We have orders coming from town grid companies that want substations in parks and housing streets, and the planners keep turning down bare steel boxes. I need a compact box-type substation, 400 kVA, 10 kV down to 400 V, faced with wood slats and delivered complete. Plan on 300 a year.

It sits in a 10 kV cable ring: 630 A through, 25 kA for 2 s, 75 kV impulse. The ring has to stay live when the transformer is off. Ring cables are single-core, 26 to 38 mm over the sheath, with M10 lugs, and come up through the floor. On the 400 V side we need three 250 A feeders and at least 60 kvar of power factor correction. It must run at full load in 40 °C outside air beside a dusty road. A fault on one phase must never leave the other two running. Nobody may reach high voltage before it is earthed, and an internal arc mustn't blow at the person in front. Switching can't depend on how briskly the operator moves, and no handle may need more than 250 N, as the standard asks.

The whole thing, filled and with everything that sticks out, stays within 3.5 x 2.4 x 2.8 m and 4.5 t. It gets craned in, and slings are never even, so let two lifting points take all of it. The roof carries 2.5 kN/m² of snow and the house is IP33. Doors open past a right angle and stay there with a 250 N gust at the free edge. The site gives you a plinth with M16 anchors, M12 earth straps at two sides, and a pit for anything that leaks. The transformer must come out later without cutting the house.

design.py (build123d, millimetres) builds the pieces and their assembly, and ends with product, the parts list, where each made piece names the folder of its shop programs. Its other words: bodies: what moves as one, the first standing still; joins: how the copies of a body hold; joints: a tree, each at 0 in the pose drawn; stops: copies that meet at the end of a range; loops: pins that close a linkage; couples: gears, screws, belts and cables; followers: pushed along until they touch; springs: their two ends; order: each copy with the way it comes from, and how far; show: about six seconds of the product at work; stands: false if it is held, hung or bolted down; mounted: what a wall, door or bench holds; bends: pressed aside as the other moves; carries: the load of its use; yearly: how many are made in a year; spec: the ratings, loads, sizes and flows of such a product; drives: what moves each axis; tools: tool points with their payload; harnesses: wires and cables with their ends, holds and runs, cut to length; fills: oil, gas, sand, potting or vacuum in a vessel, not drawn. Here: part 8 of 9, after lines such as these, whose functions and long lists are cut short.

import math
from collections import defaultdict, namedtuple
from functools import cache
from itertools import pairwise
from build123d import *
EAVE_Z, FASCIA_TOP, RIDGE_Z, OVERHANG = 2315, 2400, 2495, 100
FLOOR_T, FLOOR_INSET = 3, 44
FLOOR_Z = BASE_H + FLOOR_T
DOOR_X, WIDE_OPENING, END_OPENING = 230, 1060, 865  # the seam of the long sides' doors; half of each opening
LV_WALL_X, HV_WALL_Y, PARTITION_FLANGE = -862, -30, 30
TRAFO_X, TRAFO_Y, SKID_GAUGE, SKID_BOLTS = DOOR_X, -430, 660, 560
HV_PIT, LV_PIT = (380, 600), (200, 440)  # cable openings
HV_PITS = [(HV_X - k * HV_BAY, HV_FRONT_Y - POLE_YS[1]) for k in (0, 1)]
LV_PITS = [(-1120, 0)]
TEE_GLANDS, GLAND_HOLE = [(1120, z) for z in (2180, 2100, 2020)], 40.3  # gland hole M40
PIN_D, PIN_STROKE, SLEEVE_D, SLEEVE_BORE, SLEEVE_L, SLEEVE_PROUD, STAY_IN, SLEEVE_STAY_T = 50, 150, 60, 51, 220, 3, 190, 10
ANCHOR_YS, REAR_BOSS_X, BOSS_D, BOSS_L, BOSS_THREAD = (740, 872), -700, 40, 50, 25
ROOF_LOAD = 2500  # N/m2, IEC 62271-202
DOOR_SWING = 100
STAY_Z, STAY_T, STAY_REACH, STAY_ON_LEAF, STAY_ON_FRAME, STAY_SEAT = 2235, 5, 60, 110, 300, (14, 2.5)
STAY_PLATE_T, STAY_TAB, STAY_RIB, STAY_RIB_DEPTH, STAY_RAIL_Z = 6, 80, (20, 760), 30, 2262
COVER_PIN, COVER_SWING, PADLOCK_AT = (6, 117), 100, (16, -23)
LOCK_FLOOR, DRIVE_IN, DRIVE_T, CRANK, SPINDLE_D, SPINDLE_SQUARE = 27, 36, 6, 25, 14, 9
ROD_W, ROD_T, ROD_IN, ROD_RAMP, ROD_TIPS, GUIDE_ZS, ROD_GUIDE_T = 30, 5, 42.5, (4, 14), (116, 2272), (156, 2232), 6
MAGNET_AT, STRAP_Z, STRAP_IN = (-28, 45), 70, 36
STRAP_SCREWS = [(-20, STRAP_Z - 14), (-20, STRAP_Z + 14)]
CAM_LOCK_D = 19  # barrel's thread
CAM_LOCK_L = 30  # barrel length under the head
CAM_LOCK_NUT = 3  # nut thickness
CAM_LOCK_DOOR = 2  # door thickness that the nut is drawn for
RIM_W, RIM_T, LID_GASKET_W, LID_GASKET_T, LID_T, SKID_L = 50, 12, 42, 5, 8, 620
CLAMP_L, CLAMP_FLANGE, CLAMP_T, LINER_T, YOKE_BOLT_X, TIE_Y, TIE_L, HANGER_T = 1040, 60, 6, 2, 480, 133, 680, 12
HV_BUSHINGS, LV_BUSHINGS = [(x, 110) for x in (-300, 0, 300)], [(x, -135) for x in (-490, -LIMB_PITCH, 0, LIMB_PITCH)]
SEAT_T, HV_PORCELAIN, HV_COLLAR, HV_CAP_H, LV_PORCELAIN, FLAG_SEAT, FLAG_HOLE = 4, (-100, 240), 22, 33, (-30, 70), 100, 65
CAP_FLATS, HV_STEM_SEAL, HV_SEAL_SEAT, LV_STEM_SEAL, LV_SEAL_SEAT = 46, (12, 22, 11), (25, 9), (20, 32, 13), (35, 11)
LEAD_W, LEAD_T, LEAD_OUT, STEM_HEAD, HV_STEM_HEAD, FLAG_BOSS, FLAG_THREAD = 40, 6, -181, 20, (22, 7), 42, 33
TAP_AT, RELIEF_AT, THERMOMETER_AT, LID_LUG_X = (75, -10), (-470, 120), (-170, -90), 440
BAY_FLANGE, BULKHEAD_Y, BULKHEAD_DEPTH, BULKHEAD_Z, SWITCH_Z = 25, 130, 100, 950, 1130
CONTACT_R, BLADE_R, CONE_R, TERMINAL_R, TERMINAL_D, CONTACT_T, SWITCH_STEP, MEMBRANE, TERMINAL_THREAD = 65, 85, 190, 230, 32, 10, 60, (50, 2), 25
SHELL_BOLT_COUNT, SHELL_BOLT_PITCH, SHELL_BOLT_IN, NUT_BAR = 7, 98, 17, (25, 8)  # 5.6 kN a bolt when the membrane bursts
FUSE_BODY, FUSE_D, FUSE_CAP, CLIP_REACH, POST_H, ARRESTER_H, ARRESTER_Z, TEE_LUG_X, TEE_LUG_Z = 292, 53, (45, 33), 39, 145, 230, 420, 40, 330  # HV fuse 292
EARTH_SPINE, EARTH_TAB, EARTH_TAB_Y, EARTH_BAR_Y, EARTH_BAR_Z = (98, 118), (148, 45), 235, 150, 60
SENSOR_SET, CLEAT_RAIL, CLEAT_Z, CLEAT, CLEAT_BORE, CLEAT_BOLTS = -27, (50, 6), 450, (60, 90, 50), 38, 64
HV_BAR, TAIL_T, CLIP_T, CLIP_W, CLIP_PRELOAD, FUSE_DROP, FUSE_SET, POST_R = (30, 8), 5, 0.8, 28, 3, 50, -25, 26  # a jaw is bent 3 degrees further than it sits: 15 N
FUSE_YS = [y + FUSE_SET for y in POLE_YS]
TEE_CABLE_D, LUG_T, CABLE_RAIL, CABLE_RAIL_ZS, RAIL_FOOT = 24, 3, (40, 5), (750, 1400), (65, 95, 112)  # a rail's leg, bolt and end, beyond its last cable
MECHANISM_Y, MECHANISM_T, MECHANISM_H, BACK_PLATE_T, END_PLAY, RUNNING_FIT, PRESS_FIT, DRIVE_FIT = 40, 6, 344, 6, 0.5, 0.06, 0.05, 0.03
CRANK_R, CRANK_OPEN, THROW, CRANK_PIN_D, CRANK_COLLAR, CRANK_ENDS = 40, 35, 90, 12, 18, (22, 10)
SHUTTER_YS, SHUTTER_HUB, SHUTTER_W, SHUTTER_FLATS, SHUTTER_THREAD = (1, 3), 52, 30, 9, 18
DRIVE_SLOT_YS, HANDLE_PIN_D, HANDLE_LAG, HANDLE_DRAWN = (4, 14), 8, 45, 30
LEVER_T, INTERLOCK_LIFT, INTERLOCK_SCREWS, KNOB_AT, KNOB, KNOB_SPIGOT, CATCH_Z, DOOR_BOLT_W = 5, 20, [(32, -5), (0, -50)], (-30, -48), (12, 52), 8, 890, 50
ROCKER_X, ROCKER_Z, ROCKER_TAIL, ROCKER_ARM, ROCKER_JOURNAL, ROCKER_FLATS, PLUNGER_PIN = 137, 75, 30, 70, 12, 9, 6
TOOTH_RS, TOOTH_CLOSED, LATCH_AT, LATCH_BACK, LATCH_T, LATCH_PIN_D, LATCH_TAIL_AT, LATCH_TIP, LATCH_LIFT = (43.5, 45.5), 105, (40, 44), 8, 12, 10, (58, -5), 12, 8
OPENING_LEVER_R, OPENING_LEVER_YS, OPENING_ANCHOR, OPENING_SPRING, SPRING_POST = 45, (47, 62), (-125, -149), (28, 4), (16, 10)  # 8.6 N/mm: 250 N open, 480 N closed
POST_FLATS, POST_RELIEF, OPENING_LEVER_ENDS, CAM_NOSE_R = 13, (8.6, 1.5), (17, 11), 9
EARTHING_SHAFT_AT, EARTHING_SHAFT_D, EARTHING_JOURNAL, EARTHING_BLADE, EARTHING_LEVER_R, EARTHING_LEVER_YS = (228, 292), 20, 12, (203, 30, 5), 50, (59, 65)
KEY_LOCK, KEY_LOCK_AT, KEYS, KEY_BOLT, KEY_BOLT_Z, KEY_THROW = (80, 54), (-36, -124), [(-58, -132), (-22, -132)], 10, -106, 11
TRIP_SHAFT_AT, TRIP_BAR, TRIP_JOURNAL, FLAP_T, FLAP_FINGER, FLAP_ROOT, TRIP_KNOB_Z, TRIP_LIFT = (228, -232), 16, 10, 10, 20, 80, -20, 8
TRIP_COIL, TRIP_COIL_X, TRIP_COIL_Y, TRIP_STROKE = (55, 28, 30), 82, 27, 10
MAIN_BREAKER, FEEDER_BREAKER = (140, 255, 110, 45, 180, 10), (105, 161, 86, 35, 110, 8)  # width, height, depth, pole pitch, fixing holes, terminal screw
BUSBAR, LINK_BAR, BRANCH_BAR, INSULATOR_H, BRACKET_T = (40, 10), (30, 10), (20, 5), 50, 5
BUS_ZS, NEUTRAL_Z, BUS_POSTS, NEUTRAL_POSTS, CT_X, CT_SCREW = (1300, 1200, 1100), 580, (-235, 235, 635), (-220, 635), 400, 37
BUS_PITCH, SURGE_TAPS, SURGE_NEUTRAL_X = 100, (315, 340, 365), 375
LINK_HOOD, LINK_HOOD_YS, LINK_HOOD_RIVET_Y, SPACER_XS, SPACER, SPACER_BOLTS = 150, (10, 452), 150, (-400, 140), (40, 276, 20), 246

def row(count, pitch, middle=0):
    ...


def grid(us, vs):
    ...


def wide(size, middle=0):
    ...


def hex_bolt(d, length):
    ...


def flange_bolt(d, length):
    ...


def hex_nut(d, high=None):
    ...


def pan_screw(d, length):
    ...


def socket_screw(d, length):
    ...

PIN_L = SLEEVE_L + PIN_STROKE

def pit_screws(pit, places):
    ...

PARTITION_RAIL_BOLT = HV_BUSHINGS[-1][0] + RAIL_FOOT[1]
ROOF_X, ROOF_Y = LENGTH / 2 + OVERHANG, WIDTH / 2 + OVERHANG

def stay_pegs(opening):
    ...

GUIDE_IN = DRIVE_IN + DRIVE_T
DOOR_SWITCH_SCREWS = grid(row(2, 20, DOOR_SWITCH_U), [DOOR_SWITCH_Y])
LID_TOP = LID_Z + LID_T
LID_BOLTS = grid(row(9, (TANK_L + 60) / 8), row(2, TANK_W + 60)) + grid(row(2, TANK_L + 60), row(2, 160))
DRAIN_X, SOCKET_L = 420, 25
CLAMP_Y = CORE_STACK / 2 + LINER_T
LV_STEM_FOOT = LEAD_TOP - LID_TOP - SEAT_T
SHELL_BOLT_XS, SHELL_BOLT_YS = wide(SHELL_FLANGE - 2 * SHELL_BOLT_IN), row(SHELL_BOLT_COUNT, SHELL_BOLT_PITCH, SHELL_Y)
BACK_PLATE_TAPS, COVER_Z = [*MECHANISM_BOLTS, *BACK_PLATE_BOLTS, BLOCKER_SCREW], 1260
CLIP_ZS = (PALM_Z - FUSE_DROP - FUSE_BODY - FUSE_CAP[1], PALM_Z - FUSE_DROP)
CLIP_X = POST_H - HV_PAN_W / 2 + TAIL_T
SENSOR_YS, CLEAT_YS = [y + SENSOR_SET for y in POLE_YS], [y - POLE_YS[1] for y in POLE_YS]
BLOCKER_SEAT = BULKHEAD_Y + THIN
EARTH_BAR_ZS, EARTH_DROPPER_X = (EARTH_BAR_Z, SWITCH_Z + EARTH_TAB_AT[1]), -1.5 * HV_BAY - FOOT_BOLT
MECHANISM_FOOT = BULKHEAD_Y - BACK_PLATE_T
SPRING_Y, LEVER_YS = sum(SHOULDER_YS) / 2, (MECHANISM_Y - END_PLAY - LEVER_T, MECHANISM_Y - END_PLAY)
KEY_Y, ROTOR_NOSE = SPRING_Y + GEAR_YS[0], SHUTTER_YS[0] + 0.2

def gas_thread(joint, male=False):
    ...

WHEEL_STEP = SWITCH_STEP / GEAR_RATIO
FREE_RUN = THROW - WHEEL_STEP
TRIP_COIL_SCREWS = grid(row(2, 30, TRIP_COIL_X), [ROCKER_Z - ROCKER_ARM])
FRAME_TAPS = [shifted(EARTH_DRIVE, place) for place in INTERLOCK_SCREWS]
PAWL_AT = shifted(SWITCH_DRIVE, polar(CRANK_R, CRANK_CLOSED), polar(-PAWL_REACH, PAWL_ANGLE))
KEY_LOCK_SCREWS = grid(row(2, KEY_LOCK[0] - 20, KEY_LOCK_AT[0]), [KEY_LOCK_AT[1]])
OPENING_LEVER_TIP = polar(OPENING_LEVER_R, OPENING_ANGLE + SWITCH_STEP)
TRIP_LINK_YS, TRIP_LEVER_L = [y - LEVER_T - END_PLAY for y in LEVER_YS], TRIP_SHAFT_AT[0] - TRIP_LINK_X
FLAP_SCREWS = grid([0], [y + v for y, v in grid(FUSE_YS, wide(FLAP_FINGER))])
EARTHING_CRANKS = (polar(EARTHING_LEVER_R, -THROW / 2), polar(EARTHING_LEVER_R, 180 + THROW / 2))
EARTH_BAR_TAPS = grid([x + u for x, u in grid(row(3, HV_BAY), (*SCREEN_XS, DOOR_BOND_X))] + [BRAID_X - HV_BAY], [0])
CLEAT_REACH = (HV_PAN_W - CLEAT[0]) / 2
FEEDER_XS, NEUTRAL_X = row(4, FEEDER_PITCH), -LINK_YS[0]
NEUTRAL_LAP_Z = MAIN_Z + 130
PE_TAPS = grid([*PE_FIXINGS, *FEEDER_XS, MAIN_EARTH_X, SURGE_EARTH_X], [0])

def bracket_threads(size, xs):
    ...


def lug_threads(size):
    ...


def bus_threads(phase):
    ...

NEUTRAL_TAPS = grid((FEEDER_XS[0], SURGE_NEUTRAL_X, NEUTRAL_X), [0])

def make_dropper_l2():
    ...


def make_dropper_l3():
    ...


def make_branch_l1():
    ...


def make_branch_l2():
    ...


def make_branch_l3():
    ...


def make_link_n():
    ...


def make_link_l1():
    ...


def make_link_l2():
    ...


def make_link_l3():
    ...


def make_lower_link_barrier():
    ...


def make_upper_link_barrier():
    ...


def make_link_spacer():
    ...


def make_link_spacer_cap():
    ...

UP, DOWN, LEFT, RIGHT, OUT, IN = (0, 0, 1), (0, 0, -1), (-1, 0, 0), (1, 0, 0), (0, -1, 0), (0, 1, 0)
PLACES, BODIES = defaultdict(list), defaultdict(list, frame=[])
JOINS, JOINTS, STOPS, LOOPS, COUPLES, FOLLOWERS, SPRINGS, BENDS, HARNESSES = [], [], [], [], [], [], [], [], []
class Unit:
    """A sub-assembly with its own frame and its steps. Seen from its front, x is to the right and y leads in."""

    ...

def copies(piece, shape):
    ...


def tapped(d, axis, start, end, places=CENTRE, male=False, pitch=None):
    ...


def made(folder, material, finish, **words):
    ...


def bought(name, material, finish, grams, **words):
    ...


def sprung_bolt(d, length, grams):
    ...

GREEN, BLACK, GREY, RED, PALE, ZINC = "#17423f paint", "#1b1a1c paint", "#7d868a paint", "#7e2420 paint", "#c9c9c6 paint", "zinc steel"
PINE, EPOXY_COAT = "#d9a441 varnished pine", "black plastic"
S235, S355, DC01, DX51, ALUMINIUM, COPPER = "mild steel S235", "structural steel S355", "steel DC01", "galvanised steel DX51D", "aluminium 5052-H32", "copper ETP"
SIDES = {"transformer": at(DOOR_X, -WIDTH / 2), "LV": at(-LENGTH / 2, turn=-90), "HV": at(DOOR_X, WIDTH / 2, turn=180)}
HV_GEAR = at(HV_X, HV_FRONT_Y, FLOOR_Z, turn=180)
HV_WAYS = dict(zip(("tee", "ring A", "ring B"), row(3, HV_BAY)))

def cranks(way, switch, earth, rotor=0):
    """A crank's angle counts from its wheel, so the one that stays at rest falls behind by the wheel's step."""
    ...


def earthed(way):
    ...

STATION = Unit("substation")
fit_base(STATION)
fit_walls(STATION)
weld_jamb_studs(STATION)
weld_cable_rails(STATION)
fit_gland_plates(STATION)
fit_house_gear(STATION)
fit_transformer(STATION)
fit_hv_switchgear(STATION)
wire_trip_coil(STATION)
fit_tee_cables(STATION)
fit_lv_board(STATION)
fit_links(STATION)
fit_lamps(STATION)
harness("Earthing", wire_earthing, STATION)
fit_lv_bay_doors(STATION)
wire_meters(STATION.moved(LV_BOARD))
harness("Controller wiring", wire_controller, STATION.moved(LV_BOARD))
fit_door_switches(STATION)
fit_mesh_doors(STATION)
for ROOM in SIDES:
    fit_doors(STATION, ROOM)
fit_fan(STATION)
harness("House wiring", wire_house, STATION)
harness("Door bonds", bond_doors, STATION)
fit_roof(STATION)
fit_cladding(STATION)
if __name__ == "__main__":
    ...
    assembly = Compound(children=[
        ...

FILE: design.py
        *copies("Dropper L2", make_dropper_l2()),  # Dropper L2
        *copies("Dropper L3", make_dropper_l3()),  # Dropper L3
        *copies("Branch L1", make_branch_l1()),  # Branch L1
        *copies("Branch L2", make_branch_l2()),  # Branch L2
        *copies("Branch L3", make_branch_l3()),  # Branch L3
        *copies("Link N", make_link_n()),  # Link N
        *copies("Link L1", make_link_l1()),  # Link L1
        *copies("Link L2", make_link_l2()),  # Link L2
        *copies("Link L3", make_link_l3()),  # Link L3
        *copies("Lower link barrier", make_lower_link_barrier()),  # Lower link barrier
        *copies("Upper link barrier", make_upper_link_barrier()),  # Upper link barrier
        *copies("Link spacer", make_link_spacer()),  # Link spacer
        *copies("Link spacer cap", make_link_spacer_cap()),  # Link spacer cap
        *copies("Bolt M6x8", hex_bolt(6, 8)),  # Bolt M6x8
        *copies("Bolt M6x16", flange_bolt(6, 16)),  # Bolt M6x16
        *copies("Bolt M8x16", flange_bolt(8, 16)),  # Bolt M8x16
        *copies("Flange bolt M8x40", flange_bolt(8, 40)),  # Flange bolt M8x40
        *copies("Flange bolt M8x45", flange_bolt(8, 45)),  # Flange bolt M8x45
        *copies("Bolt M10x16", flange_bolt(10, 16)),  # Bolt M10x16
        *copies("Bolt M10x20", flange_bolt(10, 20)),  # Bolt M10x20
        *copies("Bolt M10x25", flange_bolt(10, 25)),  # Bolt M10x25
        *copies("Bolt M10x30", flange_bolt(10, 30)),  # Bolt M10x30
        *copies("Bolt M12x20", flange_bolt(12, 20)),  # Bolt M12x20
        *copies("Bolt M16x30", hex_bolt(16, 30)),  # Bolt M16x30
        *copies("Bolt M16x220", hex_bolt(16, 220)),  # Bolt M16x220
        *copies("Screw M4x35", pan_screw(4, 35)),  # Screw M4x35
        *copies("Screw M5x16", pan_screw(5, 16)),  # Screw M5x16
        *copies("Screw M5x50", pan_screw(5, 50)),  # Screw M5x50
        *copies("Screw M6x8", pan_screw(6, 8)),  # Screw M6x8
        *copies("Screw M6x12", pan_screw(6, 12)),  # Screw M6x12
        *copies("Socket screw M8x16", socket_screw(8, 16)),  # Socket screw M8x16
        *copies("Nut M10", hex_nut(10)),  # Nut M10
        *copies("Nut M12", hex_nut(12)),  # Nut M12
        *copies("Lock nut M12", hex_nut(12, 12)),  # Lock nut M12
        *copies("Lock nut M16", hex_nut(16, 16)),  # Lock nut M16
    ])

product = {
    "name": "Compact box-type substation 400 kVA",
    "yearly": 300,
    "pieces": {
        "Long channel": made("long_channel", S235, BLACK),
        "End channel": made("end_channel", S235, BLACK),
        "Cross channel": made("cross_channel", S235, BLACK),
        "Spine channel": made("spine_channel", S235, BLACK),
        "Front bearer": made("front_bearer", S235, BLACK),
        "Rear bearer": made("rear_bearer", S235, BLACK),
        "Short sleeve stay": made("short_sleeve_stay", S235, BLACK),
        "Long sleeve stay": made("long_sleeve_stay", S235, BLACK),
        "Pin sleeve": made("pin_sleeve", S235, BLACK),
        "Lifting pin": made("lifting_pin", "alloy steel 42CrMo4", RED, threads=tapped(12, "Z", -PIN_L, BOSS_THREAD - PIN_L)),
        "Pin stop": made("pin_stop", S235, RED),
        "Lashing stud": made("lashing_stud", S235, RED),
        "Earth boss": made("earth_boss", S235, "#5d5654 paint", threads=tapped(12, "Z", BOSS_L, BOSS_L - BOSS_THREAD)),
        "Transformer floor": made("transformer_floor", S235, GREY),
        "Oil kerb": made("oil_kerb", S235, GREY),
        "Oil spigot": made("oil_spigot", S235, BLACK),
        "HV floor": made("hv_floor", S235, GREY, threads=tapped(6, "Z", FLOOR_T, 0, pit_screws(HV_PIT, HV_PITS))),
        "LV floor": made("lv_floor", S235, GREY, threads=tapped(6, "Z", FLOOR_T, 0, pit_screws(LV_PIT, LV_PITS))),
        "Anchor packing": made("anchor_packing", S235, GREY),
        "HV gland plate": made("hv_gland_plate", ALUMINIUM, "aluminium"),
        "LV gland plate": made("lv_gland_plate", ALUMINIUM, "aluminium"),
        "Cable grommet": bought("cone grommet for a 60 mm hole, EPDM", "rubber EPDM", "black rubber", 30),
        "Front corner wall": made("front_corner_wall", DC01, GREEN),
        "Rear corner wall": made("rear_corner_wall", DC01, GREEN),
        "Front post": made("front_post", DC01, GREEN),
        "Rear post": made("rear_post", DC01, GREEN),
        "End wall": made("end_wall", DC01, GREEN),
        "Long header": made("long_header", DC01, GREEN),
        "End header": made("end_header", DC01, GREEN),
        "Long sill": made("long_sill", DC01, GREEN),
        "End sill": made("end_sill", DC01, GREEN),
        "LV partition": made("lv_partition", DC01, GREEN),
        "HV partition": made("hv_partition", DC01, GREEN),
        "HV cable partition": made("hv_cable_partition", DC01, GREEN),
        "Relief duct": made("relief_duct", S235, GREEN),
        "Fan box": made("fan_box", DC01, GREEN),
        "Fan case": bought("plate-mounted axial fan 350 with motor and guard, 2500 m3/h, 230 V 140 W", DX51, "black paint", 4200),
        "Fan impeller": bought("plate-mounted axial fan 350 with motor and guard, 2500 m3/h, 230 V 140 W", "aluminium A380", "black paint", 1600),
        "Roof skin": made("roof_skin", DC01, GREEN),
        "Gable": made("gable", DC01, GREEN),
        "Rafter": made("rafter", DC01, GREEN),
        "Ceiling": made("ceiling", DC01, GREEN),
        "Roof foam": bought("rigid PIR foam board 1680 x 260 x 40", "foam", "#d9cf9a plastic", 570),
        "Roof nut plate": made("roof_nut_plate", S235, GREEN, threads=tapped(10, "Z", 0, 10)),
        "Eye plate": made("eye_plate", S235, GREEN, threads=tapped(8, "Z", 0, 10)),
        "Eye bolt": bought("eye bolt DIN580 M8, 140 kg, steel C15E, zinc-plated", "forged steel C15E", "#6f8a84 paint", 50, threads=tapped(8, "Z", 0, -13, male=True)),
        "Transformer leaf": made("transformer_leaf", DC01, GREEN),
        "Transformer lock leaf": made("transformer_lock_leaf", DC01, GREEN),
        "LV leaf": made("lv_leaf", DC01, GREEN),
        "LV lock leaf": made("lv_lock_leaf", DC01, GREEN),
        "HV leaf": made("hv_leaf", DC01, GREEN),
        "HV lock leaf": made("hv_lock_leaf", DC01, GREEN),
        "Wide stiffener": made("wide_stiffener", DC01, GREEN),
        "Narrow stiffener": made("narrow_stiffener", DC01, GREEN),
        "Meeting strip": made("meeting_strip", DC01, GREEN),
        "Wide ring gasket": bought("press-on EPDM foam edge seal 12 x 9, 6.4 m", "foam", "black rubber", 380),
        "Wide open gasket": bought("press-on EPDM foam edge seal 12 x 9, 4.3 m", "foam", "black rubber", 260),
        "Narrow ring gasket": bought("press-on EPDM foam edge seal 12 x 9, 6 m", "foam", "black rubber", 360),
        "Narrow open gasket": bought("press-on EPDM foam edge seal 12 x 9, 3.9 m", "foam", "black rubber", 230),
        "Hinge frame half": bought("weld-on butt hinge 60 x 60 x 6 with knock-out pin, steel, 50 kg a pair", S235, GREEN, 100),
        "Hinge door half": bought("weld-on butt hinge 60 x 60 x 6 with knock-out pin, steel, 50 kg a pair", S235, GREEN, 90),
        "Stay rib": made("stay_rib", S235, GREEN, threads=tapped(6, "Z", *wide(STAY_PLATE_T), [(0, STAY_REACH)])),
        "Long stay rail": made("long_stay_rail", S235, GREEN, threads=tapped(6, "Z", 0, STAY_PLATE_T, stay_pegs(WIDE_OPENING))),
        "End stay rail": made("end_stay_rail", S235, GREEN, threads=tapped(6, "Z", 0, STAY_PLATE_T, stay_pegs(END_OPENING))),
        "Wind stay": made("wind_stay", S235, ZINC),
        "Lock box": made("lock_box", "cast steel", GREEN, threads=tapped(6, "Y", STRAP_IN, LOCK_FLOOR + 1.5, STRAP_SCREWS)),
        "Padlock staple": made("padlock_staple", S235, GREEN),
        "Lock strap": made("lock_strap", DC01, ZINC),
        "Lock cover": made("lock_cover", DC01, GREEN),
        "Lock lever": made("lock_lever", "stainless steel 304", "stainless steel", threads=tapped(6, "Y", DRIVE_IN + DRIVE_T - 0.3, DRIVE_IN - 10)),
        "Drive plate": made("drive_plate", S235, ZINC, threads=tapped(6, "Y", DRIVE_T, 0, grid([0], (-CRANK, CRANK)))),
        "Lower lock rod": made("lower_lock_rod", S355, ZINC),
        "Upper lock rod": made("upper_lock_rod", S355, ZINC),
        "Rod guide": made("rod_guide", S235, GREEN, threads=tapped(6, "Y", GUIDE_IN, GUIDE_IN - ROD_GUIDE_T)),
        "Cover pin": bought("hinge pin 4 x 80, one end knurled, stainless", "stainless steel 304", "stainless steel", 8),
        "Cover magnet": {"bought": "MAGNET 8x3"},
        "Large vent cage": made("large_vent_cage", ALUMINIUM, PALE),
        "Small vent cage": made("small_vent_cage", ALUMINIUM, PALE),
        "Large vent louvre": made("large_vent_louvre", ALUMINIUM, PALE),
        "Small vent louvre": made("small_vent_louvre", ALUMINIUM, PALE),
        "Large filter mat": made("large_filter_mat", "foam", "black foam"),
        "Small filter mat": made("small_filter_mat", "foam", "black foam"),
        "Insect screen": bought("framed insect screen, aluminium gauze 2 mm, 70% open", ALUMINIUM, "aluminium", 350),
        "Wide end rail": made("wide_end_rail", DC01, GREEN),
        "Narrow end rail": made("narrow_end_rail", DC01, GREEN),
        "Panel end rail": made("panel_end_rail", DC01, GREEN),
        "Side rail": made("side_rail", DC01, GREEN),
        "Slat cap": made("slat_cap", DC01, GREEN),
        "Wide middle rail": made("wide_middle_rail", DC01, GREEN),
        "Narrow middle rail": made("narrow_middle_rail", DC01, GREEN),
        "Panel middle rail": made("panel_middle_rail", DC01, GREEN),
        "Wide lock rail": made("wide_lock_rail", DC01, GREEN),
        "Narrow lock rail": made("narrow_lock_rail", DC01, GREEN),
        "Slat hood": made("slat_hood", DC01, GREEN),
        "Upright slat": made("upright_slat", "pine", PINE),
        "Slat below fan": made("slat_below_fan", "pine", PINE),
        "Slat above lock": made("slat_above_lock", "pine", PINE),
        "Slat below lock": made("slat_below_lock", "pine", PINE),
        "Wide lying slat": made("wide_lying_slat", "pine", PINE),
        "Narrow lying slat": made("narrow_lying_slat", "pine", PINE),
        "Panel lying slat": made("panel_lying_slat", "pine", PINE),
        "Room sign": made("room_sign", ALUMINIUM, PALE),
        "Hazard sign": made("hazard_sign", ALUMINIUM, PALE),
        "Sign nail": bought("round-head nail 2 x 10, stainless", "stainless steel 304", "stainless steel", 0.4),
        "Mesh door": made("mesh_door", DC01, PALE),
        "Wire mesh": bought("welded wire mesh 40 x 40 x 3, cut 883 x 923", S235, PALE, 2300),
        "Mesh jamb": made("mesh_jamb", S235, GREEN),
        "Mullion": made("mullion", DC01, GREEN),
        "Mullion tie": made("mullion_tie", S235, GREEN),
        "Switch shelf": made("switch_shelf", S235, GREEN, threads=tapped(4, "Z", *wide(4), DOOR_SWITCH_SCREWS)),
        "Door switch": bought("door position switch with fitted M20 gland, 1 NC 1 NO, 240 V 3 A", "PA6-GF30", "red plastic", 90),
        "Door switch plunger": bought("door position switch with fitted M20 gland, 1 NC 1 NO, 240 V 3 A", "stainless steel 304", "steel", 8),
        "Bond stud": bought("weld-on earthing stud M6 with flange nut, stainless", "stainless steel 304", "stainless steel", 11),
        "Rivet": bought("blind rivet 4 x 8, dome, stainless, grip 3 to 4.5", "stainless steel 304", "stainless steel", 1.3, set=True),
        "Long rivet": bought("blind rivet 4 x 10, dome, stainless, grip 4.5 to 6.5", "stainless steel 304", "stainless steel", 1.5, set=True),
        "Short rivet": bought("blind rivet 4 x 6, dome, stainless, grip 1.5 to 3", "stainless steel 304", "stainless steel", 1.1, set=True),
        "Shoulder screw": bought("shoulder screw 8 x 6, M6 x 6, 12.9, with locking patch", "alloy steel 12.9", ZINC, 9, threads=tapped(6, "Z", 0, -6, male=True)),
        "Small shoulder screw": bought("shoulder screw 6 x 6, M5 x 5, 12.9, with locking patch", "alloy steel 12.9", ZINC, 5, threads=tapped(5, "Z", 0, -5, male=True)),
        "Weld nut M10": bought("hexagon weld nut M10, DIN 929", S235, BLACK, 10, threads=tapped(10, "Z", 0, 8)),
        "Weld nut M16": bought("hexagon weld nut M16, DIN 929", S235, BLACK, 29, threads=tapped(16, "Z", 0, 13)),
        "Cam lock barrel": {"bought": "cam lock 19 x 30, cam 40, 2 keys, keyed alike", "material": "zinc die-cast", "finish": "chrome", "grams": 28.9, "threads": [{"male": True, "d": 19, "pitch": 1, "from": [0.0, 0.0, 0.0], "to": [0.0, 0.0, -30.0]}]},
        "Cam lock plug": {"bought": "cam lock 19 x 30, cam 40, 2 keys, keyed alike", "material": "zinc die-cast, with a zinc steel cam", "finish": "zinc steel", "grams": 34.1},
        "Cam lock nut": {"bought": "cam lock 19 x 30, cam 40, 2 keys, keyed alike", "material": "zinc steel", "finish": "zinc steel", "grams": 3.2, "threads": [{"male": False, "d": 19, "pitch": 1, "from": [0.0, 0.0, -2.0], "to": [0.0, 0.0, -5.0]}]},
        "Guard lock barrel": bought("key-retaining cam lock 19 x 30, cam 40, keyed to the key interlock only", "zinc die-cast", "chrome", 29, threads=tapped(CAM_LOCK_D, "Z", 0, -CAM_LOCK_L, male=True, pitch=1)),
        "Guard lock plug": bought("key-retaining cam lock 19 x 30, cam 40, keyed to the key interlock only", "zinc die-cast, with a zinc steel cam", ZINC, 34),
        "Guard lock nut": bought("key-retaining cam lock 19 x 30, cam 40, keyed to the key interlock only", ZINC, ZINC, 3, threads=tapped(CAM_LOCK_D, "Z", -CAM_LOCK_DOOR, -CAM_LOCK_DOOR - CAM_LOCK_NUT, pitch=1)),
        "Skid": made("skid", S235, GREY),
        "Tank floor": made("tank_floor", S235, GREY),
        "Tank band": made("tank_band", S235, GREY),
        "Drain band": made("drain_band", S235, GREY),
        "Long finned wall": made("long_finned_wall", DC01, GREY),
        "Short finned wall": made("short_finned_wall", DC01, GREY),
        "Tank rim": made("tank_rim", S235, GREY, threads=tapped(10, "Z", RIM_T, 0, LID_BOLTS)),
        "Lid gasket": made("lid_gasket", "rubber NBR", "black rubber"),
        "Gasket stop": made("gasket_stop", S235, GREY),
        "Tank lid": made("tank_lid", S235, GREY, threads=tapped(30, "Z", LID_T, 0, [RELIEF_AT], pitch=1.5) + tapped(20, "Z", LID_T, 0, [THERMOMETER_AT], pitch=1.5)),
        "Lid lug": made("lid_lug", S235, GREY),
        "Conservator pipe": made("conservator_pipe", S235, GREY),
        "Conservator trough": made("conservator_trough", S235, GREY),
        "Conservator hood": made("conservator_hood", S235, GREY),
        "Drain socket": made("drain_socket", S235, GREY, threads=tapped(20, "Z", SOCKET_L, 0, pitch=1.5)),
        # The tank's fittings and the tap switch come with sealing rings in their shoulders, which are not drawn
        "Drain valve": bought("oil drain and sampling valve M20 x 1.5, capped, with sealing ring", "brass CW617N", "brass", 400, threads=tapped(20, "Z", 0, -16, male=True, pitch=1.5)),
        "Oil gauge": bought("magnetic oil level gauge, dial 80, M20 x 1.5, with sealing ring", "aluminium 6061-T6", "aluminium", 350, threads=tapped(20, "Z", 0, -16, male=True, pitch=1.5)),
        "Breather": bought("silica-gel breather and filler cap, M20 x 1.5, with sealing ring", "PC", "orange plastic", 450, threads=tapped(20, "Z", 0, -16, male=True, pitch=1.5)),
        "Relief valve": bought("pressure relief valve 35 kPa, M30 x 1.5, with sealing ring", "brass CW617N", "brass", 600, threads=tapped(30, "Z", 0, -12, male=True, pitch=1.5)),
        "Oil thermometer": bought("dial thermometer 80, 0 to 120 C, with pocket M20 x 1.5 and sealing ring", "stainless steel 304", "stainless steel", 450, threads=tapped(20, "Z", 0, -12, male=True, pitch=1.5)),
        "Tap switch": bought("off-circuit tap switch 12 kV 63 A, 3-phase, 5 positions", "phenolic laminate", "brown plastic", 1800, threads=tapped(42, "Z", 0, 28, male=True, pitch=1.5)),
        "Tap knob": bought("off-circuit tap switch 12 kV 63 A, 3-phase, 5 positions", "PA6-GF30", "red plastic", 120),
        "Tap switch nut": bought("lock nut M42 x 1.5", "brass CW617N", "brass", 100, threads=tapped(42, "Z", 0, 10, pitch=1.5)),
        "Yoke": made("yoke", "grain-oriented electrical steel", "dark grey steel"),
        "Outer limb": made("outer_limb", "grain-oriented electrical steel", "dark grey steel"),
        "Middle limb": made("middle_limb", "grain-oriented electrical steel", "dark grey steel"),
        "Yoke clamp": made("yoke_clamp", S235, RED),
        "Yoke liner": made("yoke_liner", "pressboard", "#b98f55 card"),
        "Core foot": made("core_foot", S235, RED),
        "Foot pad": made("foot_pad", "pressboard", "#b98f55 card"),
        "Foot pin": made("foot_pin", S235, GREY),
        "Limb wedge": made("limb_wedge", "pressboard", "#b98f55 card"),
        "Core hanger": made("core_hanger", S235, GREY, threads=tapped(12, "Y", -CLAMP_Y, HANGER_T - CLAMP_Y) + tapped(12, "Y", CLAMP_Y, CLAMP_Y - HANGER_T)),

        "Coil former": made("coil_former", "insulation winding", "#b98f55 card"),
        "LV coil": made("lv_coil", "copper winding", "copper"),
        "Coil barrier": made("coil_barrier", "insulation winding", "#b98f55 card"),
        "HV coil": made("hv_coil", "copper winding", "copper"),
        "Coil end ring": made("coil_end_ring", "densified wood", "beech"),
        "LV lead": made("lv_lead", COPPER, "copper"),
        "Star tail": made("star_tail", COPPER, "copper"),
        "Star bar": made("star_bar", COPPER, "copper"),
        "Neutral lead": made("neutral_lead", COPPER, "copper"),
        "Lead rail": made("lead_rail", "densified wood", "beech"),
        "Lead cleat": made("lead_cleat", "densified wood", "beech"),
        "Tie bolt": bought("hexagon tie bolt M12 x 680, DIN 601, black", S235, "blackened steel", 620, threads=tapped(12, "Z", 49 - TIE_L, -TIE_L, male=True)),
        "HV porcelain": made("hv_porcelain", "porcelain", "#40201a glaze"),
        "HV stem": made("hv_stem", "brass C260", "brass", threads=tapped(12, "Z", HV_PORCELAIN[1] + 60, HV_PORCELAIN[1] + HV_SEAL_SEAT[1] - 2, male=True)),
        "HV bushing cap": made("hv_bushing_cap", "brass C360", "brass", threads=tapped(12, "Z", HV_CAP_H, HV_SEAL_SEAT[1])),
        "HV stem seal": bought("sealing ring 12 x 22 x 11 for transformer bushings, NBR", "rubber NBR", "black rubber", 3),
        "HV bushing gasket": made("hv_bushing_gasket", "rubber NBR", "black rubber"),
        "HV bushing clamp": made("hv_bushing_clamp", "stainless steel 304", "stainless steel"),
        "Bushing stud": bought("weld stud M10 x 45, ISO 13918", S235, ZINC, 25, threads=tapped(10, "Z", 4, 45, male=True)),
        "LV porcelain": made("lv_porcelain", "porcelain", "#40201a glaze"),
        "LV inner porcelain": made("lv_inner_porcelain", "porcelain", "#40201a glaze"),
        "LV stem": made("lv_stem", COPPER, "copper", threads=tapped(20, "Z", FLAG_SEAT + 25, LV_PORCELAIN[1] + LV_SEAL_SEAT[1] - 2, male=True) + tapped(10, "Z", LV_STEM_FOOT, LV_STEM_FOOT + STEM_HEAD)),
        "LV bushing cap": made("lv_bushing_cap", "brass C360", "brass", threads=tapped(20, "Z", FLAG_SEAT - LV_PORCELAIN[1], LV_SEAL_SEAT[1])),
        "LV stem seal": bought("sealing ring 20 x 32 x 13 for transformer bushings, NBR", "rubber NBR", "black rubber", 7),
        "LV bushing gasket": made("lv_bushing_gasket", "rubber NBR", "black rubber"),
        "LV flag": made("lv_flag", COPPER, "tin", threads=tapped(20, "Z", 0, FLAG_THREAD) + tapped(10, "X", -6, 6, [(0, FLAG_HOLE)])),
        "HV ring end sheet": made("hv_ring_end_sheet", DX51, ZINC),
        "HV inner sheet": made("hv_inner_sheet", DX51, ZINC),
        "HV tee end sheet": made("hv_tee_end_sheet", DX51, ZINC),
        "HV bay front": made("hv_bay_front", DC01, PALE),
        "HV bay back": made("hv_bay_back", DX51, ZINC),
        "HV bulkhead": made("hv_bulkhead", DX51, ZINC),
        "HV bay top": made("hv_bay_top", DX51, ZINC),
        "HV deck": made("hv_deck", DX51, ZINC),
        "Mechanism cover": made("mechanism_cover", DC01, PALE),
        "Tee mechanism cover": made("tee_mechanism_cover", DC01, PALE),
        "Cover screw": {"bought": "TAPPING 4.8x9.5"},
        "Cable door": made("cable_door", DC01, PALE),
        "Door window": made("door_window", "PC", "clear"),
        "Door catch": made("door_catch", S235, PALE),
        "Blocker bracket": made("blocker_bracket", S235, ZINC, threads=tapped(8, "Y", BLOCKER_SEAT, BLOCKER_SEAT + LEVER_T)),
        "Blocker body": bought("long-stroke spring plunger, pin 12, stroke 31, 15 to 30 N, stud M8", "free-cutting steel 11SMnPb30", ZINC, 130, threads=tapped(8, "Y", BLOCKER_SEAT, BLOCKER_SEAT + 6, male=True)),
        "Blocker pin": bought("long-stroke spring plunger, pin 12, stroke 31, 15 to 30 N, stud M8", "free-cutting steel 11SMnPb30", "steel", 42),
        "Bay hinge pin half": bought("weld-on cabinet hinge 12 x 80 with stop, 30 kg a pair", S235, PALE, 190),
        "Bay hinge door half": bought("weld-on cabinet hinge 12 x 80 with stop, 30 kg a pair", S235, PALE, 40),
        "Upper terminal": made("upper_terminal", COPPER, "silver", threads=tapped(10, "Z", TERMINAL_R, TERMINAL_R - TERMINAL_THREAD)),
        "Lower terminal": made("lower_terminal", COPPER, "silver"),
        "Ring terminal": made("ring_terminal", COPPER, "silver"),
        "Earth contact": made("earth_contact", COPPER, "silver", threads=tapped(10, "Y", EARTH_BAR_Y, EARTH_BAR_Y - CONTACT_T, [(-EARTH_TAB[0], EARTH_TAB[1])])),
        "Earth blade": made("earth_blade", COPPER, "silver"),
        "Upper switch shell": made("upper_switch_shell", "cast epoxy", "#8f2b1e plastic"),
        "Lower switch shell": made("lower_switch_shell", "cast epoxy", "#8f2b1e plastic"),
        "Shell nut bar": made("shell_nut_bar", S235, ZINC, threads=tapped(8, "Z", 0, -NUT_BAR[1], grid([0], SHELL_BOLT_YS))),
        "Rotor shaft": made("rotor_shaft", "stainless steel 304", "stainless steel", threads=tapped(6, "Y", ROTOR_NOSE, SHUTTER_THREAD)),
        "Switch knife": made("switch_knife", "copper CuCr1Zr", "silver"),
        "Finger spring": made("finger_spring", "stainless spring steel 301", "stainless steel", flexible=True),
        "Switch rotor": made("switch_rotor", "cast epoxy", "#8f2b1e plastic"),
        "Shaft bush": made("shaft_bush", "bronze CuSn12", "bronze"),
        "Gas seal": bought("gas-tight lip seal 25 x 35 x 7 for SF6", "rubber EPDM", "black rubber", 5),
        "Gas port": made("gas_port", "brass C360", "brass", threads=gas_thread(2)),
        "Gas valve": bought("self-sealing SF6 filling and gauge valve, M12 x 1.5 male and female", "brass CW617N", "nickel", 90, threads=gas_thread(1) + gas_thread(2, male=True)),
        "Gauge pipe": made("gauge_pipe", "brass C360", "brass", threads=gas_thread(0) + gas_thread(1, male=True)),
        "Gas ring": {"bought": "ORING 12x2", "material": "rubber EPDM"},
        "Gas gauge": bought("SF6 density gauge 50, 0 to 1 bar, with swivel back connection M12 x 1.5", "stainless steel 304", "stainless steel", 160, threads=gas_thread(0, male=True)),
        "Small plate bush": made("small_plate_bush", "bronze CuSn12", "bronze"),
        "Large plate bush": made("large_plate_bush", "bronze CuSn12", "bronze"),
        "Switch pinion": made("switch_pinion", "steel C45", "blackened steel"),
        "Slotted wheel": made("slotted_wheel", "steel C45", "blackened steel"),
        "Tee wheel": made("tee_wheel", "steel C45", "blackened steel"),
        "Crank arm": made("crank_arm", S355, ZINC),
        "Tee crank arm": made("tee_crank_arm", S355, ZINC),
        "Crank pin": made("crank_pin", "alloy steel 42CrMo4", "blackened steel"),
        "Damper rod": bought("oil damper with eyes 12 and spring seats, 145 long, stroke 30, extending 2 kN at 0.4 m/s", "steel C45", "steel", 190),
        "Damper body": bought("oil damper with eyes 12 and spring seats, 145 long, stroke 30, extending 2 kN at 0.4 m/s", "steel C45", "blackened steel", 300),
        "Wheel buffer": bought("polyurethane buffer 32 x 16, 95 Shore A", "rubber PU", "orange rubber", 15),
        "Position shutter": made("position_shutter", DC01, "white paint"),
        "Operating shaft": made("operating_shaft", S355, ZINC),
        "Rotor key": bought("parallel key DIN 6885 A 8 x 7 x 20", "steel C45", "steel", 8),
        "Drive spring": made("drive_spring", "spring steel", "steel"),
        "Mechanism frame": made("mechanism_frame", S235, ZINC, threads=tapped(6, "Y", MECHANISM_Y, MECHANISM_Y + MECHANISM_T, FRAME_TAPS) + tapped(10, "Y", MECHANISM_Y, MECHANISM_Y + MECHANISM_T, [PAWL_AT])),
        "Mechanism back plate": made("mechanism_back_plate", S235, ZINC, threads=tapped(6, "Y", MECHANISM_FOOT, BULKHEAD_Y, BACK_PLATE_TAPS) + tapped(10, "Y", MECHANISM_FOOT, BULKHEAD_Y, [OPENING_ANCHOR], pitch=1)),
        "Interlock bar": made("interlock_bar", S355, ZINC),
        "Slide knob": made("slide_knob", S235, ZINC),
        "Handle socket": made("handle_socket", S355, ZINC),
        "Handle bar": made("handle_bar", S355, ZINC),
        "Handle pin": bought("slotted spring pin ISO 8752 8 x 32, heavy duty", "spring steel", "blackened steel", 7),
        "Trip latch": made("trip_latch", "steel C45", "blackened steel"),
        "Latch pin": made("latch_pin", "alloy steel 42CrMo4", "blackened steel"),
        "Latch stop": bought("slotted spring pin ISO 8752 6 x 36", "spring steel", "blackened steel", 5),
        "Latch spring": bought("torsion spring, wire 1.2, 13.2 outside, 4 turns, wound up 60 degrees as fitted", "spring steel", "steel", 2),
        "Opening spring": bought("extension spring with loops, wire 4, 28 outside, 22 coils, free length 130", "spring steel", "steel", 180),
        "Key interlock": bought("trapped-key bolt interlock with two keys, throw 11", "brass CW617N", "chrome", 700, threads=tapped(6, "Y", MECHANISM_Y, MECHANISM_Y - 7, KEY_LOCK_SCREWS)),
        "Key bolt": bought("trapped-key bolt interlock with two keys, throw 11", "stainless steel 304", "stainless steel", 16),
        "Rocker shaft": made("rocker_shaft", S355, ZINC, threads=tapped(6, "Y", LEVER_YS[0] + 0.2, LEVER_YS[0] + 0.2 + SHUTTER_THREAD)),
        "Trip finger": made("trip_finger", S355, ZINC),
        "Trip rocker": made("trip_rocker", S235, ZINC, threads=tapped(5, "Y", *LEVER_YS, [(ROCKER_TAIL, 0)])),
        "Opening lever": made("opening_lever", S355, ZINC, threads=tapped(10, "Y", *OPENING_LEVER_YS[::-1], [OPENING_LEVER_TIP], pitch=1)),
        "Crank pawl": made("crank_pawl", "steel C45", "blackened steel"),
        "Pawl screw": bought("shoulder screw ISO 7379 12 x 16, M10, 12.9", "alloy steel 42CrMo4", "blackened steel", 40, threads=tapped(10, "Z", 0, -16, male=True)),
        "Spring post": made("spring_post", "steel C45", ZINC, threads=tapped(10, "Z", END_PLAY - BACK_PLATE_T, -POST_RELIEF[1], male=True, pitch=1)),
        "Upper earthing lever": made("upper_earthing_lever", S235, ZINC, threads=tapped(6, "Y", *EARTHING_LEVER_YS, EARTHING_CRANKS[:1])),
        "Lower earthing lever": made("lower_earthing_lever", S235, "tin", threads=tapped(6, "Y", *EARTHING_LEVER_YS, EARTHING_CRANKS[1:])),
        "Earthing rod": made("earthing_rod", S235, ZINC),
        "Earthing shaft": made("earthing_shaft", S235, "tin"),
        "Earthing blade": made("earthing_blade", S235, "tin"),
        "Earthing clip": made("earthing_clip", "phosphor bronze", "tin", flexible=True),
        "Trip link": made("trip_link", S235, ZINC),
        "Trip lever": made("trip_lever", S235, ZINC, threads=tapped(5, "Y", *LEVER_YS, [(-TRIP_LEVER_L, 0)])),
        "Trip shaft": made("trip_shaft", S235, ZINC, threads=tapped(5, "Z", *wide(TRIP_BAR), FLAP_SCREWS)),
        "Striker flap": made("striker_flap", "GPO-3 laminate", "red plastic"),
        "Trip coil": bought("shunt trip solenoid 230 V AC 200 VA with cut-off contact, 80 N, stroke 10, pin end", "steel with copper winding", ZINC, 260, threads=tapped(6, "Y", MECHANISM_Y, MECHANISM_Y - 7, [(x, 0) for x, _ in TRIP_COIL_SCREWS])),
        "Trip plunger": bought("shunt trip solenoid 230 V AC 200 VA with cut-off contact, 80 N, stroke 10, pin end", "free-cutting steel 11SMnPb30", "steel", 55),
        "Live-line indicator": bought("clip-in live-line indicator 96 x 48 for capacitive sensors, IEC 62271-206", "PC V0 with boards", "black plastic", 110),
        "HV busbar": made("hv_busbar", COPPER, "tin"),
        "Upper HV earth bar": made("upper_hv_earth_bar", COPPER, "tin"),
        "Lower HV earth bar": made("lower_hv_earth_bar", COPPER, "copper", threads=tapped(10, "Y", 0, HV_BAR[1], EARTH_BAR_TAPS)),
        "HV earth dropper": made("hv_earth_dropper", COPPER, "tin", threads=tapped(10, "Y", EARTH_BAR_Y + HV_BAR[1], EARTH_BAR_Y + 2 * HV_BAR[1], grid([0], EARTH_BAR_ZS))),
        "Fuse head": made("fuse_head", COPPER, "tin"),
        "Fuse tail": made("fuse_tail", COPPER, "tin"),
        "Fuse clip": made("fuse_clip", "phosphor bronze", "silver", flexible=True),
        "HV fuse": bought("HV fuse link 12 kV 40 A 50 kA, 292, with 80 N striker", "porcelain", "white ceramic", 1600),
        "HV post insulator": bought("epoxy post insulator 12 kV with capacitive tap, 145 high, M10", "cast epoxy", "#8f2b1e plastic", 900, threads=tapped(10, "Z", 0, 20) + tapped(10, "Z", POST_H, POST_H - 20)),
        "Surge arrester": bought("metal-oxide surge arrester 17 kV 5 kA, M10", "silicone HTV", "grey rubber", 1400, threads=tapped(10, "Z", 0, 20) + tapped(10, "Z", ARRESTER_H, ARRESTER_H - 20)),
        "Cable gland": bought("cable gland M40 x 1.5 for 24 mm cable, nylon", "PA6", "black plastic", 50, threads=tapped(40, "Z", 0, -14, male=True, pitch=1.5)),
        "Gland nut": bought("gland lock nut M40 x 1.5, nylon", "PA6", "black plastic", 8, threads=tapped(40, "Z", 0, 7, pitch=1.5)),
        "Cable rail": made("cable_rail", S235, GREEN),
        "Partition rail": made("partition_rail", S235, ZINC, threads=tapped(6, "X", 0, -CABLE_RAIL[1], grid(wide(2 * PARTITION_RAIL_BOLT), [0]))),
        "Cleat rail": made("cleat_rail", S235, ZINC, threads=tapped(8, "X", -CLEAT_REACH, CLEAT_RAIL[1] - CLEAT_REACH, [(y + u, 0) for y, u in grid(CLEAT_YS, wide(CLEAT_BOLTS))])),
        "Cable cleat": bought("single-core cable cleat 26 to 38, IEC 61914, with its two M8 bolts", "PA6-GF30", "black plastic", 280, threads=tapped(8, "Z", 0, -10, grid([0], wide(CLEAT_BOLTS)), male=True)),
        "Straight termination": bought("indoor cold-shrink cable termination 12 kV, 35 mm2, with shear-bolt lug M10 and screen tail", "silicone HTV", "grey rubber", 190),
        "Angled termination": bought("indoor cold-shrink cable termination 12 kV, 35 mm2, with right-angle shear-bolt lug M12", "silicone HTV", "grey rubber", 190),
        "LV end sheet": made("lv_end_sheet", DC01, PALE),
        "LV entry sheet": made("lv_entry_sheet", DC01, PALE),
        "LV end cover": made("lv_end_cover", DC01, PALE),
        "LV inner sheet": made("lv_inner_sheet", DC01, PALE),
        "LV bay front": made("lv_bay_front", DC01, PALE),
        "LV bay top": made("lv_bay_top", DC01, PALE),
        "LV incomer top": made("lv_incomer_top", DC01, PALE),
        "Link hood": made("link_hood", DC01, PALE),
        "Incomer plate": made("incomer_plate", DC01, PALE),
        "Feeder plate": made("feeder_plate", DC01, PALE),
        "Capacitor plate": made("capacitor_plate", DC01, PALE),
        "Main bracket": made("main_bracket", S235, PALE, threads=bracket_threads(MAIN_BREAKER, [0])),
        "Feeder bracket": made("feeder_bracket", S235, PALE, threads=bracket_threads(FEEDER_BREAKER, FEEDER_XS)),
        "Capacitor shelf": made("capacitor_shelf", S235, PALE),
        "Incomer door": made("incomer_door", DC01, PALE),
        "Feeder door": made("feeder_door", DC01, PALE),
        "Capacitor door": made("capacitor_door", DC01, PALE),
        "Tie bridge": made("tie_bridge", DC01, PALE),
        "Main breaker": bought("moulded-case breaker 3-pole 630 A 50 kA", "BMC", "dark grey plastic", 3513.4),
        "Main breaker pads": bought("moulded-case breaker 3-pole 630 A 50 kA", "silver-plated copper", "silver", 161.2, threads=lug_threads(MAIN_BREAKER)),
        "Feeder breaker": bought("feeder breaker, moulded case, 3-pole 250 A 36 kA, with terminal screws", "BMC", "dark grey plastic", 1290.1),
        "Feeder breaker pads": bought("feeder breaker, moulded case, 3-pole 250 A 36 kA, with terminal screws", "silver-plated copper", "silver", 76.6, threads=lug_threads(FEEDER_BREAKER)[1::2]),
        "Bank breaker": bought("bank breaker, moulded case, 3-pole 140 A 36 kA, with terminal screws", "BMC", "dark grey plastic", 1290.1),
        "Bank breaker pads": bought("bank breaker, moulded case, 3-pole 140 A 36 kA, with terminal screws", "silver-plated copper", "silver", 76.6, threads=lug_threads(FEEDER_BREAKER)[1::2]),
        "Busbar insulator": bought("busbar insulator 50 high M10", "BMC with brass inserts", "red plastic", 154.7, threads=tapped(10, "Z", 0, 17.5) + tapped(10, "Z", INSULATOR_H, INSULATOR_H - 17.5)),
        "Busbar support": bought("busbar support 3-pole, pitch 100, 50 high, M10", "BMC with brass inserts", "red plastic", 720, threads=tapped(10, "Z", 0, 17.5, grid([0], row(2, BUS_PITCH))) + tapped(10, "Z", INSULATOR_H, INSULATOR_H - 17.5, grid([0], row(3, BUS_PITCH)))),
        "Current transformer": bought("bar-mounted measuring transformer 600/5 A with clamp lug, for bar 40 x 10", "PC V0 with iron and copper", "black plastic", 350.8, threads=tapped(5, "Y", 20, 10, [(0, CT_SCREW)])),
        "Panel meter": bought("clip-in panel meter 72 x 72, 5 A or 500 V", "PC V0 with boards", "black plastic", 116),
        "Capacitor controller": bought("power factor controller 96 x 96, 400 V 3 W", "PC V0 with boards", "black plastic", 300),
        "DIN rail": bought("DIN rail 35 x 7.5, 380 long", DX51, ZINC, 140),
        "Short DIN rail": bought("DIN rail 35 x 7.5, 200 long", DX51, ZINC, 75),
        "Capacitor breaker": bought("miniature circuit breaker 3-pole C50 400 V 15 kA, 25 mm2 terminals", "PA6-GF30 V0", "light grey plastic", 203),
        "Control breaker": bought("circuit breaker 3-pole C10 400 V 25 kA", "PA6-GF30 V0", "light grey plastic", 203),
        "Surge protector": bought("surge protector type 2 4-pole 40 kA with built-in back-up fuses, twin terminals 25 mm2", "PA6-GF30 V0", "light grey plastic", 283.5),
        "Contactor": bought("capacitor contactor 3-pole 65 A, coil 230 V", "PA6-GF30 V0", "light grey plastic", 555.5),
        "Distribution block": bought("distribution terminal block 3-pole 160 A for rail", "PA6-GF30 V0", "light grey plastic", 520),
        "Terminal strip": bought("9 rail terminals 4 mm2 32 A, four entries each, with jumpers and end stops", "PA6 V0", "grey plastic", 150),
        "Fan thermostat": bought("cabinet thermostat for rail, closes at 40 C, 250 V 10 A", "PA6-GF30 V0", "light grey plastic", 40),
        "Room heater": bought("touch-safe PTC cabinet heater 230 V 100 W with thermostat and thermal fuse", "PA6-GF30 V0", "black plastic", 300),
        "Room lamp": bought("LED cabinet lamp 230 V 5 W with motion sensor, magnet base and through terminals", "PC V0", "white plastic", 200),
        "Wire grommet": bought("snap-in grommet 35 x 28 for 2 mm sheet", "rubber EPDM", "black rubber", 5),
        "Capacitor": bought("power capacitor 3-phase 450 V 30 kvar, 116 x 235, stud M12", "aluminium 1050-H14", "aluminium", 2600, threads=tapped(12, "Z", 0, -16, male=True)),
        "Busbar L1": made("busbar_l1", COPPER, "tin", threads=bus_threads(0)),
        "Busbar L2": made("busbar_l2", COPPER, "tin", threads=bus_threads(1)),
        "Busbar L3": made("busbar_l3", COPPER, "tin", threads=bus_threads(2)),
        "Neutral bar": made("neutral_bar", COPPER, "tin", threads=tapped(10, "Y", 0, BUSBAR[1], NEUTRAL_TAPS)),
        "Earth bar": made("earth_bar", COPPER, "tin", threads=tapped(10, "Y", 0, LINK_BAR[1], PE_TAPS)),
        "Earth link": made("earth_link", COPPER, "tin"),
        "Neutral dropper": made("neutral_dropper", COPPER, "tin", threads=tapped(10, "Y", 0, LINK_BAR[1], [(NEUTRAL_LAP_Z - NEUTRAL_Z, 0)])),
        "Dropper L1": made("dropper_l1", COPPER, "tin"),
        "Dropper L2": made("dropper_l2", COPPER, "tin"),
        "Dropper L3": made("dropper_l3", COPPER, "tin"),
        "Branch L1": made("branch_l1", COPPER, "tin"),
        "Branch L2": made("branch_l2", COPPER, "tin"),
        "Branch L3": made("branch_l3", COPPER, "tin"),
        "Link N": made("link_n", COPPER, EPOXY_COAT),
        "Link L1": made("link_l1", COPPER, EPOXY_COAT),
        "Link L2": made("link_l2", COPPER, EPOXY_COAT),
        "Link L3": made("link_l3", COPPER, EPOXY_COAT),
        "Lower link barrier": made("lower_link_barrier", "GPO-3 laminate", "red plastic"),
        "Upper link barrier": made("upper_link_barrier", "GPO-3 laminate", "red plastic"),
        "Link spacer": made("link_spacer", "G10 laminate", "#b9c27a plastic", threads=tapped(8, "Z", 0, -SPACER[2], grid([0], row(2, SPACER_BOLTS)))),
        "Link spacer cap": made("link_spacer_cap", "G10 laminate", "#b9c27a plastic"),
        "Bolt M6x8": {"bought": "ISO4017 M6x8"},
        "Bolt M6x16": sprung_bolt(6, 16, 7),
        "Bolt M8x16": sprung_bolt(8, 16, 14),
        "Flange bolt M8x40": sprung_bolt(8, 40, 22),
        "Flange bolt M8x45": sprung_bolt(8, 45, 24),
        "Bolt M10x16": sprung_bolt(10, 16, 26),
        "Bolt M10x20": sprung_bolt(10, 20, 28),
        "Bolt M10x25": sprung_bolt(10, 25, 30),
        "Bolt M10x30": sprung_bolt(10, 30, 33),
        "Bolt M12x20": sprung_bolt(12, 20, 42),
        "Bolt M16x30": {"bought": "ISO4017 M16x30"},
        "Bolt M16x220": {"bought": "ISO4017 M16x220"},
        "Screw M4x35": {"bought": "ISO7045 M4x35"},
        "Screw M5x16": {"bought": "ISO7045 M5x16"},
        "Screw M5x50": {"bought": "ISO7045 M5x50"},
        "Screw M6x8": {"bought": "ISO7045 M6x8"},
        "Screw M6x12": bought("pan head screw M6 x 12 with locking patch", "bolt steel 23MnB4", ZINC, 5, threads=tapped(6, "Z", 0, -12, male=True)),
        "Socket screw M8x16": {"bought": "ISO4762 M8x16"},
        "Nut M10": {"bought": "ISO4032 M10"},
        "Nut M12": {"bought": "ISO4032 M12"},
        "Lock nut M12": bought("all-metal lock nut M12, DIN 980", "bolt steel 23MnB4", "blackened steel", 17, threads=tapped(12, "Z", 0, 12)),
        "Lock nut M16": bought("all-metal lock nut M16, DIN 980", "bolt steel 23MnB4", "blackened steel", 38, threads=tapped(16, "Z", 0, 16)),
    },
    "bodies": dict(BODIES),
    "joins": JOINS,
    "joints": JOINTS,
    "stops": STOPS,
    "loops": LOOPS,
    "couples": COUPLES,
    "followers": FOLLOWERS,
    "springs": SPRINGS,
    "bends": BENDS,
    "drives": [
        {"joint": "trip coil", "by": ["Trip coil-1", "Trip plunger-1"], "rated": 80, "peak": 80, "speed": 500, "brake": False},
        {"joint": "fan", "by": ["Fan case-1", "Fan impeller-1"], "rated": 0.5, "peak": 0.8, "speed": 8400, "brake": False},
    ],
    "order": STATION.steps,
    "show": [
        {"move": {f"{room} lock cover": COVER_SWING for room in SIDES}, "seconds": 0.3},
        {"move": {f"{room} lock": 90 for room in SIDES}, "seconds": 0.3},
        {"move": {f"{room} right door": DOOR_SWING for room in SIDES}, "seconds": 0.7},
        {"move": {f"{room} left door": DOOR_SWING for room in SIDES}, "seconds": 0.7},
        {"move": {"switch handle": HANDLE_DRAWN}, "seconds": 0.1},
        {"move": {**cranks("tee", FREE_RUN, 0), **cranks("ring A", FREE_RUN, 0)}, "seconds": 0.5},
        {"move": {**cranks("tee", FREE_RUN, WHEEL_STEP, -SWITCH_STEP), **cranks("ring A", FREE_RUN, WHEEL_STEP, -SWITCH_STEP)}, "seconds": 0.2},
        {"move": {"trip coil": TRIP_STROKE, "trip latch": LATCH_LIFT}, "seconds": 0.2},
        {"move": cranks("tee", THROW, 0), "seconds": 0.2},
        {"move": {**cranks("tee", 0, 0), "trip coil": 0, "switch handle": 0}, "seconds": 0.4},
        {"move": {**cranks("tee", 0, FREE_RUN), "trip latch": 0}, "seconds": 0.5},
        {"move": earthed("tee"), "seconds": 0.2},
        {"move": {"tee interlock": INTERLOCK_LIFT}, "seconds": 0.2},
        {"move": {"key interlock": KEY_THROW}, "seconds": 0.2},
        {"move": {"left mesh latch": 90, "right mesh latch": 90, "feeder latch": 90}, "seconds": 0.2},
        {"move": {"tee cable door": 90, "left mesh door": 90, "right mesh door": 90, "feeder door": 90}, "seconds": 1},
        {"move": {"tap switch": 60, "front right lifting pin": PIN_STROKE, "fan": 720}, "seconds": 0.6},
    ],
    "stands": False,
    "mounted": ["Long channel-1", "Long channel-2"],
    "carries": [{"on": ["Roof skin-1", "Roof skin-2"], "newtons": ROOF_LOAD * 4 * ROOF_X * ROOF_Y / 1e6}],
    "fills": [{"in": "Tank floor-1", "of": "mineral oil", "litres": 365}] + [{"in": f"Lower switch shell-{k}", "of": "SF6 gas", "litres": 20} for k in (1, 2, 3)],
    "spec": {
        "size": [2 * ROOF_X, 2 * ROOF_Y, RIDGE_Z],
        "grams": 3500000,  # an estimate, with oil
        "volts": 12000,
        "amps": 630,
        "hz": 50,
        "ka": 25,
        "bil_kv": 75,
        "watts_lost": 5400,
        "cooling": "ONAN",
        "ip": "IP33",
        "hot": {"Room heater-1": 80},
        "mates": [
            ["HV fuse-1", "HV fuse 292"],
            ["Fuse clip-1", "HV clips 292", Unit("tee", HV_GEAR).point(HV_WAYS["tee"] + CLIP_X + CLIP_REACH, FUSE_YS[0], sum(CLIP_ZS) / 2), UP],
            ["Tank lid-1", "tank hole 24/250", [TRAFO_X + HV_BUSHINGS[1][0], TRAFO_Y + HV_BUSHINGS[1][1], FLOOR_Z + LID_TOP], UP],  # one face for all 250 A bushings of 12 to 36 kV
            ["Tank lid-1", "tank hole 1/630", [TRAFO_X + LV_BUSHINGS[2][0], TRAFO_Y + LV_BUSHINGS[2][1], FLOOR_Z + LID_TOP], UP],
            ["HV porcelain-1", "bushing 12/250"],
            ["LV porcelain-1", "bushing 1/630"],
            ["DIN rail-1", "DIN rail"],
            ["Control breaker-1", "DIN foot"],
            ["Current transformer-1", "CT window 40"],
            ["Busbar L1-1", "bar 40x10"],
            ["Incomer door-1", "cutout 72"],
            ["Capacitor door-1", "cutout 96"],
            ["HV cable partition-1", "gland hole M40", [TEE_GLANDS[0][0], HV_WALL_Y, TEE_GLANDS[0][1]], OUT],
            ["Cable gland-4", "gland M40"],
        ],
        "swap": {"pull": LEFT, "grip": "HV fuse-1", "release": "tee interlock", "live": False, "tools": False},
    },
